We build small ball screw axes, each driven by a servo motor through a bored bracket.
We need a flexible shaft coupling to join the motor shaft to the screw inside that bracket.

1. **Volume:** 10,000 a year, all of one size.
2. **Shafts:** the motor shaft is 5 mm h7 and the screw end 12 mm h7. Both are plain, and up to 15 mm of each can be used.
3. **Torque:** 2.5 N·m peak in both directions, with no slip and no lost motion.
4. **Wind-up:** no more than 0.03 degrees from shaft to shaft at 2.5 N·m.
5. **Speed:** up to 6,000 rpm, reversing all day.
6. **Misalignment:** 0.8 degrees of tilt, and ±0.15 mm of end movement as the screw warms. The bracket holds parallel offset to 0.01 mm.
7. **Thrust:** that end movement may push on the motor's bearings with 15 N at most.
8. **Space:** everything must turn inside 38 mm diameter and 32 mm length.
9. **Mass:** 50 g at most, since the motor has to speed it up and stop it.
10. **Fitting:** a fitter works from the side with one hand tool. The shafts must not be marked, and the coupling must come off and go on again.
11. **Surroundings:** oil mist, 5 to 80 °C, no lubrication in service.
12. **Cost:** 14 euros factory cost at this volume, with up to 15,000 euros for tools.
13. **Maker:** a machine shop that turns and mills small parts from bar. Its largest press gives 100 kN, and it has no production grinding.

## Design

## What the axis asks of the coupling

Three needs pull against each other. Wind-up of 0.03° at 2.5 N·m means at least 4,800 N·m/rad in torsion. Yet 0.15 mm of end movement may cost only 15 N, so the coupling must be softer than 100 N/mm along the axis. It must also bend 0.8° once a turn, for an unlimited number of turns.

Parallel offset is only 0.01 mm, so one flexing plane may be enough.

## One flexing plane, in metal

| Option, inside 38 × 32 mm | Result |
|---|---|
| Jaws with a polyurethane star | Six preloaded pads, 8 × 8 × 6 mm at 12 mm radius, E 100 MPa: about 920 N·m/rad, or 0.16°. Five times too soft |
| Metal bellows | Two 12.4 mm hubs leave 7.2 mm for the folds. The formed tube and its joints lie outside this shop's trade |
| Two disc packs and a spacer | Takes offset we don't have. With the same hubs and a 3.5 mm spacer it is 33.3 mm long: too long |
| **One disc pack between two hubs** | 34 mm diameter, 27.3 mm long. Chosen |

The pack is a square ring of thin leaves. Two opposite corners are bolted to one hub and two to the other, on a 25 mm circle. Torque pulls two sides and pushes two; tilt and end movement only bend them.

## Three thin leaves or one thick one

Each leaf is 0.2 mm thick. Its sides are 4.8 mm wide at the narrowest and about 12 mm long between the clamped corners.

- **Along the axis:** 12EI/L³ gives 4.3 N/mm a side, or 51 N/mm for twelve sides. They widen toward the corners, so I expect about 60 N/mm, or 9 N at 0.15 mm.
- **In torsion:** twelve sides of EA/L = 15,400 N/mm at 8.84 mm from the axis give about 14,400 N·m/rad, or 0.010°.
- **Buckling:** a pushed side carries 71 N over three leaves. One leaf side alone buckles at about 170 N.

A single 0.6 mm leaf would be nine times as stiff along the axis and push with about 80 N. A single 0.2 mm leaf would use the whole 0.03° by itself.

The 14.5 mm centre hole lets the 12 mm shaft reach into the pack with 1.25 mm all round.

## Bolting the corners without slip

At 2.5 N·m each bolt place carries 2.5 / 0.025 = 100 N. An M3 screw at 1.5 N·m pulls about 1.5 / (0.2 × 0.003) = 2,500 N. At friction 0.12 that holds 300 N, so nothing slides.

At each corner a headed bush passes through the leaves into a collar. Bush head and collar are 0.95 mm thick and hold the leaves clear of both hubs. The bush ends 0.1 mm short of the hub face, so the bolt force has to go through the leaves. Its end is flared into the collar, which makes the pack one part to handle.

The collar's flat face is 9.8 mm², so it sees 2,500 / 9.8 = 255 MPa. That calls for cold-drawn 304 with 400 MPa yield, and for a strong alloy under it.

Each bolt head sits in a 6.5 mm hole in the opposite hub, with 0.5 mm all round.

## Gripping two plain shafts

Set screws would mark the shafts, so each hub is a split clamp with one M3 screw across the slit. A cross slit frees most of the jaw on the screw head's side from the disc end. The hub's length follows: 3.9 mm for the bolt threads, 1 mm of slit, and a 7.5 mm jaw, 0.75 mm more at each end than the 6 mm counterbore.

The 5 mm bore is the critical one. With its screw at 1.5 N·m, a dry, rough thread and the loosest shaft fit may leave a grip of only about 2.4 N·m. This M3 × 8 screw is therefore tightened to 1.8 N·m, which class 12.9 bears, and pulls about 1.8 / (0.2 × 0.003) = 3,000 N. It pulls 8 mm from the axis, and the web behind the bore is centred about 8.6 mm away. The shaft therefore sees up to 3,000 × 16.6 / 8.6 = 5,800 N. With contact on two lines and friction 0.12, that holds 0.12 × 5,800 × 5 mm = 3.5 N·m, before the jaw's own stiffness takes a share. The same sum for the 12 mm bore, with its screw at 1.5 N·m, gives about 7 N·m.

## Why the hubs differ

With both hubs at full diameter the coupling would weigh about 54 g. The 5 mm hub therefore steps down to a 21.6 mm boss behind a 3.5 mm flange, which saves about 10 g.

The 12 mm hub can't follow. In such a boss the wall beside the bore is 4.8 mm, and a 3.4 mm screw hole would leave 0.7 mm on each side. It stays at 34 mm with its screw 12.5 mm off the axis, and the head still turns inside the hub's outline.

Steel hubs would weigh about 100 g. Aluminium 7075-T6 keeps the mass down and stands the collar pressure, which softer alloys would barely do.

## Centring without ground registers

The bolts have 0.1 mm of radial play in their bushes, far more than the pack can take as offset. Close-fitted bushes and holes would need grinding in series, which the shop doesn't have and the price doesn't allow. One hardened mandrel with a 12 mm and a 5 mm step, bought as a tool, centres every coupling. The bolt play then becomes useful, because the bolts don't fight the mandrel.

## Pieces and how they are made

| Piece | Count | Material | Process and what it asks |
|---|---|---|---|
| Full hub, stepped hub | 1 each | 7075-T6, anodised | Turned from bar, drilled, tapped and slit on the mill. Slits are 1 mm, the lengthwise one ending in the saw's arc; bores and threads are masked |
| Leaf | 3 | Spring-hard stainless 301 | Outline and five holes in one stroke of a compound die: 188 mm of cut × 0.2 mm × about 1,100 MPa = 41 kN |
| Bush | 4 | Stainless 304, cold-drawn | Turned head outward; thin end for flaring |
| Collar | 4 | Stainless 304, cold-drawn | Cut from 6 mm bar; both faces alike |

Bought: four ISO 4762 M3 × 6 class 10.9 disc bolts, and one M3 × 8 and one M3 × 12 class 12.9 clamp screw. All take a 2.5 mm key.

## Putting it together

1. Stack the leaves on two bushes and add their collars. Add the other two bushes and collars from the opposite sides, then flare all four with the pack held flat.
2. Clamp the full hub on the mandrel. Lay on the pack and slide down the stepped hub.
3. Fit the disc bolts finger-tight with thread locker.
4. Clamp the stepped hub at 1.8 N·m, then tighten the bolts crosswise in three steps to 1.5 N·m.
5. Slacken both clamps, draw out the mandrel and clock one bore from the other: 0.02 mm on the dial at most, which is 0.01 mm off centre.

## Verdict on each need

| Need | Verdict |
|---|---|
| 10,000 a year | Suits bar work and one leaf die; capacity to be tested |
| Shafts | Met: 5 H7 and 12 H7 bores, 12.4 mm long |
| 2.5 N·m, no slip | To be tested. The pack holds with margin and the 5 mm clamp works out at 3.5 N·m with its screw at 1.8 N·m. A dry, rough screw with the loosest shaft fit may leave only about 2.4 × 1.8 / 1.5 = 2.9 N·m. Slip and shaft marks are to be tested at that torque |
| Wind-up 0.03° | To be tested: 0.010° in the pack, about 0.018° estimated with the hubs |
| 6,000 rpm | To be tested. Unbalance of about 8 g·mm gives 8×10⁻⁶ × 628² = 3.2 N; there is no balancing cut in the model yet, and the buyer must be asked whether the motor's bearings may carry this |
| Tilt and end movement | Clearance met: a leaf corner moves 0.37 mm of its 0.95 mm. Leaf fatigue to be tested |
| Offset 0.01 mm | Missed at worst. The coupling's own 0.01 mm adds to it, and about 0.02 mm is all the pack takes. A clamp also pulls a shaft at the small end of h7 off centre, by up to 0.006 mm at 5 mm and 0.009 mm at 12 mm. The centring must get closer and the buyer be asked for closer shafts; then it is to be tested |
| Thrust 15 N | To be tested: about 9 N calculated |
| 38 × 32 mm | Met: 34 × 27.3 mm |
| 50 g | Met: 44 g |
| Fitting | Access met: one 2.5 mm key from the side. It must be a torque key that sets both 1.8 and 1.5 N·m. No screw tip touches the shafts, but marks and grip after repeated clamping are to be tested |
| Oil mist, 5 to 80 °C | To be tested, mainly the thread locker. Shafts must be degreased before clamping. No lubrication is needed, as there is no sliding joint |
| 14 euros | Not costed. Served by bar stock, standard screws, one die and the shared mandrel. Quotes are needed for the pieces, and for die and mandrel against the 15,000 euros for tools |
| Shop limits | Met: 41 kN at the press, no production grinding |

One hazard stays open: tightening a clamp without a shaft bends its jaw for good, so a warning must go to the fitter with each coupling. Trade-offs I accept: there is no overload release, and a damaged coupling is replaced whole.

design.py (build123d, millimetres) builds the pieces and their assembly, and ends with product, the parts list, where each made piece names the folder of its shop programs. Its other words: bodies: what moves as one, the first standing still; joins: how the copies of a body hold; joints: a tree, each at 0 in the pose drawn; flexible: thin and springy; order: each copy with the way it comes from, and how far; show: about six seconds of the product at work; stands: false if it is held, hung or bolted down; set: formed after fitting; comes_out: pulls right out; spins: how it spins; flexes: a piece that bends as the hinge; part_of: the larger machine; yearly: how many are made in a year; spec: the ratings, loads, sizes and flows of such a product; turn: leaves its place by turning.

FILE: design.py
"""Single-disc flexible shaft coupling with clamp hubs: 10,000 rpm, 4 N m at the pack, 2.8 N m on the 5 mm shaft."""
from math import sqrt

from build123d import *


# Hubs, anodised with bores and threads masked. Each has its disc face on z = 0, its slit open to -y and its clamp screw's head at -x.
HUB_D = 34
HUB_L = 12.4
GAP = 2.5
BOSS_D = 21.6
FLANGE_T = 3.5
ROOT_R = 0.5
EDGE = 0.25
SMALL_BORE = 5  # ISO 286 H7, for a 5 h7 motor shaft
LARGE_BORE = 12  # ISO 286 H7, for a 12 h7 ball screw end
BORE_EDGE = 0.15
BOLT_R = 12.5
HEAD_HOLE_D = 6.5
THREAD_MOUTH_D = 3.2  # lead-in of the disc bolts' threads, in the disc face

# Clamps
JAW_L = 7.5
SLIT_W = 1
SLIT_END = 9.5  # where the saw runs out of the end face, behind the bore
SLIT_SAW_D = 32
SMALL_CROSS_ANGLE, LARGE_CROSS_ANGLE = 55, 45  # the cross slit's floor is turned so far toward the screw's head
SMALL_CROSS_PAST, LARGE_CROSS_PAST = 3.3, 2.4  # and lies so far past the axis, so that the jaw closes easily
SMALL_OFFSET, LARGE_OFFSET = 8, 12.5  # clamp screws from the axis
SEAT = 3.5  # their heads from the slit's middle
COUNTERBORE_D = 6
CLEARANCE_D = 3.4  # ISO 273 for M3
CROSS_Z = HUB_L - JAW_L - SLIT_W
BOLT_THREAD_L = CROSS_Z + SLIT_W  # the tap runs out in the cross slit
CLAMP_Z = HUB_L - JAW_L / 2
SAW_Z = CROSS_Z + SLIT_W / 2 + SLIT_SAW_D / 2
SAW_Y = SLIT_END - sqrt((SLIT_SAW_D / 2) ** 2 - (SAW_Z - HUB_L) ** 2)

# Disc pack
LEAVES = 3  # about 60 N/mm along the axis
LEAF_T = 0.2
LEAF_CORNER_R = 3.2
LEAF_BORE = 14.5
LEAF_HOLE_D = 4.1
BUSH_D = 5.7
BUSH_BORE = 3.2  # ISO 273 fine for M3: its play is the room in which the mandrel centres the hubs
BUSH_MOUTH = 0.3  # clears the radius under the bolt's head (ISO 4762, da 3.6)
COLLAR_D = 6
COLLAR_BORE = 4
COLLAR_SINK = 0.3  # takes the bush's lip
SHANK_D = COLLAR_BORE - 0.05  # slip fit
LIP = 0.2  # the bush's end is flared so far over the collar's bore
PACK_EDGE = 0.1
LEAF_SIDE = BOLT_R * sqrt(2) + 2 * LEAF_CORNER_R
PACK_T = LEAVES * LEAF_T
BUSH_HEAD_T = COLLAR_T = (GAP - PACK_T) / 2
BUSH_L = GAP - COLLAR_SINK + LIP  # short of the hub, so that the bolt squeezes the leaves

# ISO 4762 M3 screws
M3, M3_PITCH = 3, 0.5
M3_CORE = M3 - M3_PITCH
HEAD_D, HEAD_H = 5.5, 3
SOCKET_AF = 2.5
SOCKET_DEPTH = 1.6
SOCKET_MOUTH_D, SOCKET_FLOOR_D, SOCKET_POINT = 3, 2.4, 0.4
SCREW_EDGE = 0.3
KNURLS, KNURL_DEPTH, KNURL_H = 36, 0.1, 2.4
BOLT_L = 6
SHORT_SCREW_L, LONG_SCREW_L = 8, 12
SCREW_TORQUE = 1.5  # N m, all but the short clamp screw
SHORT_SCREW_TORQUE = 1.8  # N m, for the grip on the small shaft

# Misalignment that the pack takes
TILT = 1
END_FLOAT = 0.2

# The pack takes only 0.02 of offset, so the hubs are bolted up on a centring mandrel and then clocked
MANDREL_RUNOUT = 0.003  # of its two ground steps, one for each bore
BORE_RUNOUT = 0.02  # bore to bore, as the dial reads it: 0.01 off centre

ON_BASE = (Align.CENTER, Align.CENTER, Align.MIN)
UNDER_TOP = (Align.CENTER, Align.CENTER, Align.MAX)
FROM_BELOW = Rot(180, 0, 0)
HEAD_HOLES = [(-BOLT_R, 0), (BOLT_R, 0)]
TAPPED_HOLES = [(0, -BOLT_R), (0, BOLT_R)]
LEAF_HOLES = PolarLocations(BOLT_R, 4, start_angle=45)


def clamp_seat(offset):
    """Where a clamp screw's head bears, in its hub."""
    return Location((-SEAT, -offset, CLAMP_Z), (0, -90, 0))


def clamp_cuts(bore, offset, cross_angle, cross_past):
    """The room that bore, slits and clamp screw take out of a hub."""
    with BuildPart() as cuts:
        # Bore with a lead-in at each end
        r = bore / 2
        with BuildSketch(Plane.XZ):
            Polygon((0, 0), (r + BORE_EDGE, 0), (r, BORE_EDGE), (r, HUB_L - BORE_EDGE),
                    (r + BORE_EDGE, HUB_L), (0, HUB_L), align=None)
        revolve(axis=Axis.Z)
        # Cross slit
        with BuildSketch(Plane.XY.offset(CROSS_Z)), Locations(Rot(0, 0, -cross_angle) * Pos(0, cross_past)):
            Rectangle(2 * HUB_D, HUB_D, align=(Align.CENTER, Align.MAX))
        extrude(amount=SLIT_W)
        # Lengthwise slit, ending in the saw's arc
        with BuildSketch(Plane.YZ):
            with Locations((SAW_Y - HUB_D / 2, SAW_Z)):
                SlotCenterToCenter(HUB_D, SLIT_SAW_D)
        extrude(amount=SLIT_W / 2, both=True)
        # Clamp screw: counterbore and clearance in the free jaw, thread through the other
        with Locations(clamp_seat(offset)):
            Cylinder(COUNTERBORE_D / 2, HUB_D / 2, align=ON_BASE)
            Cylinder(CLEARANCE_D / 2, 2 * SEAT)
            Cylinder(M3 / 2, HUB_D)
    return cuts.part


def make_stepped_hub():
    with BuildPart() as hub:
        Cylinder(HUB_D / 2, FLANGE_T, align=ON_BASE)
        Cylinder(BOSS_D / 2, HUB_L, align=ON_BASE)
        circles = hub.edges().filter_by(GeomType.CIRCLE)
        root = circles.group_by(Axis.Z)[1].sort_by(SortBy.RADIUS)[0]
        chamfer([edge for edge in circles if edge != root], EDGE)
        fillet(root, ROOT_R)
        # Room for two bolt heads, running up the boss as scallops
        with Locations(HEAD_HOLES):
            Hole(HEAD_HOLE_D / 2)
        # Threads for the other two bolts
        with Locations(FROM_BELOW), Locations(TAPPED_HOLES):
            CounterSinkHole(M3 / 2, THREAD_MOUTH_D / 2, counter_sink_angle=90)
        add(clamp_cuts(SMALL_BORE, SMALL_OFFSET, SMALL_CROSS_ANGLE, SMALL_CROSS_PAST), mode=Mode.SUBTRACT)
    return hub.part


def make_full_hub():
    with BuildPart() as hub:
        Cylinder(HUB_D / 2, HUB_L, align=ON_BASE)
        chamfer(hub.edges().filter_by(GeomType.CIRCLE), EDGE)
        # Room for two bolt heads
        with Locations(HEAD_HOLES):
            Hole(HEAD_HOLE_D / 2)
        # Threads in the inner ring; their core holes run through to the outer face and drain there
        with Locations(FROM_BELOW), Locations(TAPPED_HOLES):
            CounterSinkHole(M3 / 2, THREAD_MOUTH_D / 2, depth=BOLT_THREAD_L, counter_sink_angle=90)
            Hole(M3_CORE / 2)
        add(clamp_cuts(LARGE_BORE, LARGE_OFFSET, LARGE_CROSS_ANGLE, LARGE_CROSS_PAST), mode=Mode.SUBTRACT)
    return hub.part


def make_leaf():
    with BuildPart() as leaf:
        with BuildSketch():
            RectangleRounded(LEAF_SIDE, LEAF_SIDE, LEAF_CORNER_R)
            Circle(LEAF_BORE / 2, mode=Mode.SUBTRACT)
            with LEAF_HOLES:
                Circle(LEAF_HOLE_D / 2, mode=Mode.SUBTRACT)
        extrude(amount=LEAF_T)
    return leaf.part


def make_bush():
    with BuildPart() as bush:
        Cylinder(BUSH_D / 2, BUSH_HEAD_T, align=ON_BASE)
        # A broken edge where the leaves bend
        chamfer(bush.edges().sort_by(Axis.Z)[-1], PACK_EDGE)
        Cylinder(SHANK_D / 2, BUSH_L, align=ON_BASE)
        # The end as a cone punch flares it into the collar's countersink
        with Locations((0, 0, BUSH_L)):
            lip_r = COLLAR_BORE / 2 + LIP
            Cone(SHANK_D / 2, lip_r, lip_r - SHANK_D / 2, align=UNDER_TOP)
            CounterSinkHole(BUSH_BORE / 2, BUSH_BORE / 2 + LIP, counter_sink_angle=90)
        with Locations(FROM_BELOW):
            CounterSinkHole(BUSH_BORE / 2, BUSH_BORE / 2 + BUSH_MOUTH, counter_sink_angle=90)
    return bush.part


def make_collar():
    with BuildPart() as collar:
        Cylinder(COLLAR_D / 2, COLLAR_T, align=ON_BASE)
        # Both faces are alike, so it fits either way up: a broken edge for the leaves, a countersink for the lip
        chamfer(collar.edges().filter_by(GeomType.CIRCLE), PACK_EDGE)
        with Locations(FROM_BELOW, (0, 0, COLLAR_T)):
            CounterSinkHole(COLLAR_BORE / 2, COLLAR_BORE / 2 + COLLAR_SINK, counter_sink_angle=90)
    return collar.part


def cap_screw(length):
    with BuildPart() as screw:
        Cylinder(HEAD_D / 2, HEAD_H, align=ON_BASE)
        with Locations((0, 0, -length)):
            Cylinder(M3 / 2, length, align=ON_BASE)
        circles = screw.edges().filter_by(GeomType.CIRCLE).sort_by(Axis.Z)
        fillet(circles[-1], SCREW_EDGE)
        chamfer(circles[0], SCREW_EDGE)
        with BuildSketch(Plane.XY.offset(HEAD_H)):
            RegularPolygon(SOCKET_AF / 2, 6, major_radius=False)
        extrude(amount=-SOCKET_DEPTH, mode=Mode.SUBTRACT)
        # The socket's chamfered mouth and pointed floor
        with Locations((0, 0, HEAD_H)):
            CounterSinkHole(SOCKET_FLOOR_D / 2, SOCKET_MOUTH_D / 2, depth=SOCKET_DEPTH, counter_sink_angle=120)
        with Locations((0, 0, HEAD_H - SOCKET_DEPTH)):
            Cone(0, SOCKET_FLOOR_D / 2, SOCKET_POINT, align=UNDER_TOP, mode=Mode.SUBTRACT)
        # Straight knurl
        with BuildSketch(), PolarLocations(HEAD_D / 2, KNURLS):
            RegularPolygon(KNURL_DEPTH, 4)
        extrude(amount=KNURL_H, mode=Mode.SUBTRACT)
    return screw.part


def make_disc_bolt():
    return cap_screw(BOLT_L)


def make_short_clamp_screw():
    return cap_screw(SHORT_SCREW_L)


def make_long_clamp_screw():
    return cap_screw(LONG_SCREW_L)


LOWER = Location((0, 0, HUB_L), (180, 0, -90))
UPPER = Location((0, 0, HUB_L + GAP))
SHORT_SCREW_AT = UPPER * clamp_seat(SMALL_OFFSET)
LONG_SCREW_AT = LOWER * clamp_seat(LARGE_OFFSET)

if __name__ == "__main__":
    # The pack's corners, from a bolt's head toward its hub: two on the full hub, two on the stepped hub
    corners = [hub * Pos(x, y, -GAP) for hub in (LOWER, UPPER) for x, y in TAPPED_HOLES]
    leaf, bush, collar, bolt = make_leaf(), make_bush(), make_collar(), make_disc_bolt()
    assembly = Compound(children=[
        LOWER * make_full_hub(),  # Full hub-1
        UPPER * make_stepped_hub(),  # Stepped hub-1
        *[Location((0, 0, HUB_L + BUSH_HEAD_T + i * LEAF_T), 45) * leaf for i in range(LEAVES)],  # Leaf
        *[corner * bush for corner in corners],  # Bush
        *[corner * Pos(0, 0, BUSH_HEAD_T + PACK_T) * collar for corner in corners],  # Collar
        *[corner * FROM_BELOW * bolt for corner in corners],  # Disc bolt
        SHORT_SCREW_AT * make_short_clamp_screw(),  # Short clamp screw-1
        LONG_SCREW_AT * make_long_clamp_screw(),  # Long clamp screw-1
    ])

UP, DOWN, LEFT, FRONT = [0, 0, 1], [0, 0, -1], [-1, 0, 0], [0, -1, 0]
PACK_CENTRE = [0, 0, HUB_L + GAP / 2]
LEAF_COPIES = [f"Leaf-{i + 1}" for i in range(LEAVES)]
CORNER_PIECES = ("Bush", "Collar", "Disc bolt")

product = {
    "name": "Single-disc flexible shaft coupling",
    "yearly": 10000,
    "part_of": "servo drive of a ball screw",
    "stands": False,  # in use the two shafts carry it
    "pieces": {
        "Full hub": {"folder": "full_hub", "material": "aluminium 7075-T6", "finish": "anodised aluminium"},
        "Stepped hub": {"folder": "stepped_hub", "material": "aluminium 7075-T6", "finish": "anodised aluminium"},
        "Leaf": {"folder": "leaf", "material": "stainless spring steel 301", "finish": "stainless steel", "flexible": True},
        # Bushes and collars are of cold-drawn bar, 400 MPa yield or more
        "Bush": {"folder": "bush", "material": "stainless steel 304", "finish": "stainless steel", "set": True},
        "Collar": {"folder": "collar", "material": "stainless steel 304", "finish": "stainless steel"},
        # Their tightening torque takes the screws to 780 MPa at most, the short clamp screw to 940; the plated ones are baked after plating
        "Disc bolt": {"bought": f"ISO4762 M3x{BOLT_L} class 10.9", "finish": "chrome"},
        "Short clamp screw": {"bought": f"ISO4762 M3x{SHORT_SCREW_L} class 12.9", "finish": "blackened steel"},
        "Long clamp screw": {"bought": f"ISO4762 M3x{LONG_SCREW_L} class 12.9", "finish": "blackened steel"},
    },
    "bodies": {
        "full hub": ["Full hub-1", *[f"{piece}-{i}" for piece in CORNER_PIECES for i in (1, 2)]],
        "pack": LEAF_COPIES,
        "stepped hub": ["Stepped hub-1", *[f"{piece}-{i}" for piece in CORNER_PIECES for i in (3, 4)]],
        "short screw": ["Short clamp screw-1"],
        "long screw": ["Long clamp screw-1"],
    },
    "joins": [
        *[[f"Bush-{i}", f"Collar-{i}", "stake"] for i in (1, 2, 3, 4)],
        # Thread locker on the disc bolts
        *[[f"Disc bolt-{i}", "Full hub-1", "glue"] for i in (1, 2)],
        *[[f"Disc bolt-{i}", "Stepped hub-1", "glue"] for i in (3, 4)],
    ],
    "joints": [
        {"name": "lean", "type": "hinge", "on": "full hub", "moves": "pack", "at": PACK_CENTRE, "axis": [1, 0, 0],
         "range": [-TILT, TILT], "flexes": "Leaf-1"},
        {"name": "flex", "type": "turn-slide", "on": "pack", "moves": "stepped hub", "at": PACK_CENTRE, "axis": UP,
         "about": [0, 1, 0], "range": {"slide": [-END_FLOAT, END_FLOAT], "turn": [-TILT, TILT]}},
        {"name": "small clamp", "type": "screw", "on": "stepped hub", "moves": "short screw", "pitch": M3_PITCH,
         "at": SHORT_SCREW_AT.position, "axis": LEFT, "range": [0, 360 * SHORT_SCREW_L / M3_PITCH], "comes_out": True},
        {"name": "large clamp", "type": "screw", "on": "full hub", "moves": "long screw", "pitch": M3_PITCH,
         "at": LONG_SCREW_AT.position, "axis": FRONT, "range": [0, 360 * LONG_SCREW_L / M3_PITCH], "comes_out": True},
    ],
    "spins": {"axis": UP, "at": [0, 0, 0]},  # it turns with the machine's shafts, in their bearings
    "order": [
        {"group": "pack", "steps": [
            {"put": ["Bush-3", "Bush-4"]},
            *[{"put": [name], "from": UP, "travel": 5} for name in LEAF_COPIES],
            {"put": ["Collar-3", "Collar-4"], "from": UP, "travel": 5},
            {"put": ["Bush-1", "Bush-2"], "from": UP, "travel": 5},
            {"put": ["Collar-1", "Collar-2"], "from": DOWN, "travel": 5,
             "note": "Flare the four bushes with the pack held flat on four pins at the bolt circle."},
        ]},
        # The hubs are centred on the mandrel, which is a tool of the works: no bolt is tightened until both are clamped on it
        {"put": ["Full hub-1"],
         "note": f"Slide it on the centring mandrel: hardened, ground in one holding to {LARGE_BORE} h5 and {SMALL_BORE} h5, "
                 f"run-out {MANDREL_RUNOUT}, its shoulder in the pack's centre hole."},
        {"put": ["Long clamp screw-1"], "from": FRONT, "travel": 25, "note": "Clamp the full hub on the mandrel."},
        {"put": ["@pack"], "from": UP, "travel": 10},
        {"put": ["Stepped hub-1"], "from": UP, "travel": 25, "note": "Slide it down the mandrel's small step onto its collars."},
        {"put": ["Disc bolt-1", "Disc bolt-2"], "from": UP, "travel": 22, "note": "Finger-tight, so that the pack still floats."},
        {"put": ["Disc bolt-3", "Disc bolt-4"], "from": DOWN, "travel": 22, "note": "Finger-tight."},
        {"put": ["Short clamp screw-1"], "from": LEFT, "travel": 25,
         "note": f"Clamp the stepped hub on the mandrel at {SHORT_SCREW_TORQUE} N m, "
                 f"then tighten the disc bolts crosswise in three steps to {SCREW_TORQUE} N m. "
                 f"Slacken both clamps and draw the mandrel out through the full hub. Before the thread locker cures, "
                 f"clamp a gauge pin in each bore and clock one from the other: {BORE_RUNOUT} at most, or centre again."},
    ],
    "show": [
        {"move": {"small clamp": 720, "large clamp": 720}, "seconds": 0.7},
        {"move": {"small clamp": 0, "large clamp": 0}, "seconds": 0.8},
        {"move": {"flex.slide": END_FLOAT}, "seconds": 0.4},
        {"move": {"flex.slide": -END_FLOAT}, "seconds": 0.4},
        {"move": {"flex.slide": 0, "flex.turn": TILT}, "seconds": 0.4},
        # A shaft that is tilted one way: the bend runs round the pack once a turn
        {"move": {"spin": 90, "flex.turn": 0, "lean": TILT}, "seconds": 0.8, "steady": True},
        {"move": {"spin": 180, "flex.turn": -TILT, "lean": 0}, "seconds": 0.8, "steady": True},
        {"move": {"spin": 270, "flex.turn": 0, "lean": -TILT}, "seconds": 0.8, "steady": True},
        {"move": {"spin": 360, "flex.turn": TILT, "lean": 0}, "seconds": 0.8, "steady": True},
    ],
    "spec": {
        "size": [HUB_D, HUB_D, 2 * HUB_L + GAP],
        "grams": 44,
        "mates": [["Stepped hub-1", f"plain bore {SMALL_BORE} H7"], ["Full hub-1", f"plain bore {LARGE_BORE} H7"]],
        "loads": [
            # The pack's rated 4 N m, as a couple on the stepped hub's two bolts, and the thrust at full end float
            {"on": "Bush-3", "newtons": 160, "way": [1, 0, 0]},
            {"on": "Bush-4", "newtons": 160, "way": LEFT},
            {"on": "Stepped hub-1", "newtons": 13, "way": DOWN, "at": [0, 0, 2 * HUB_L + GAP]},
        ],
    },
}
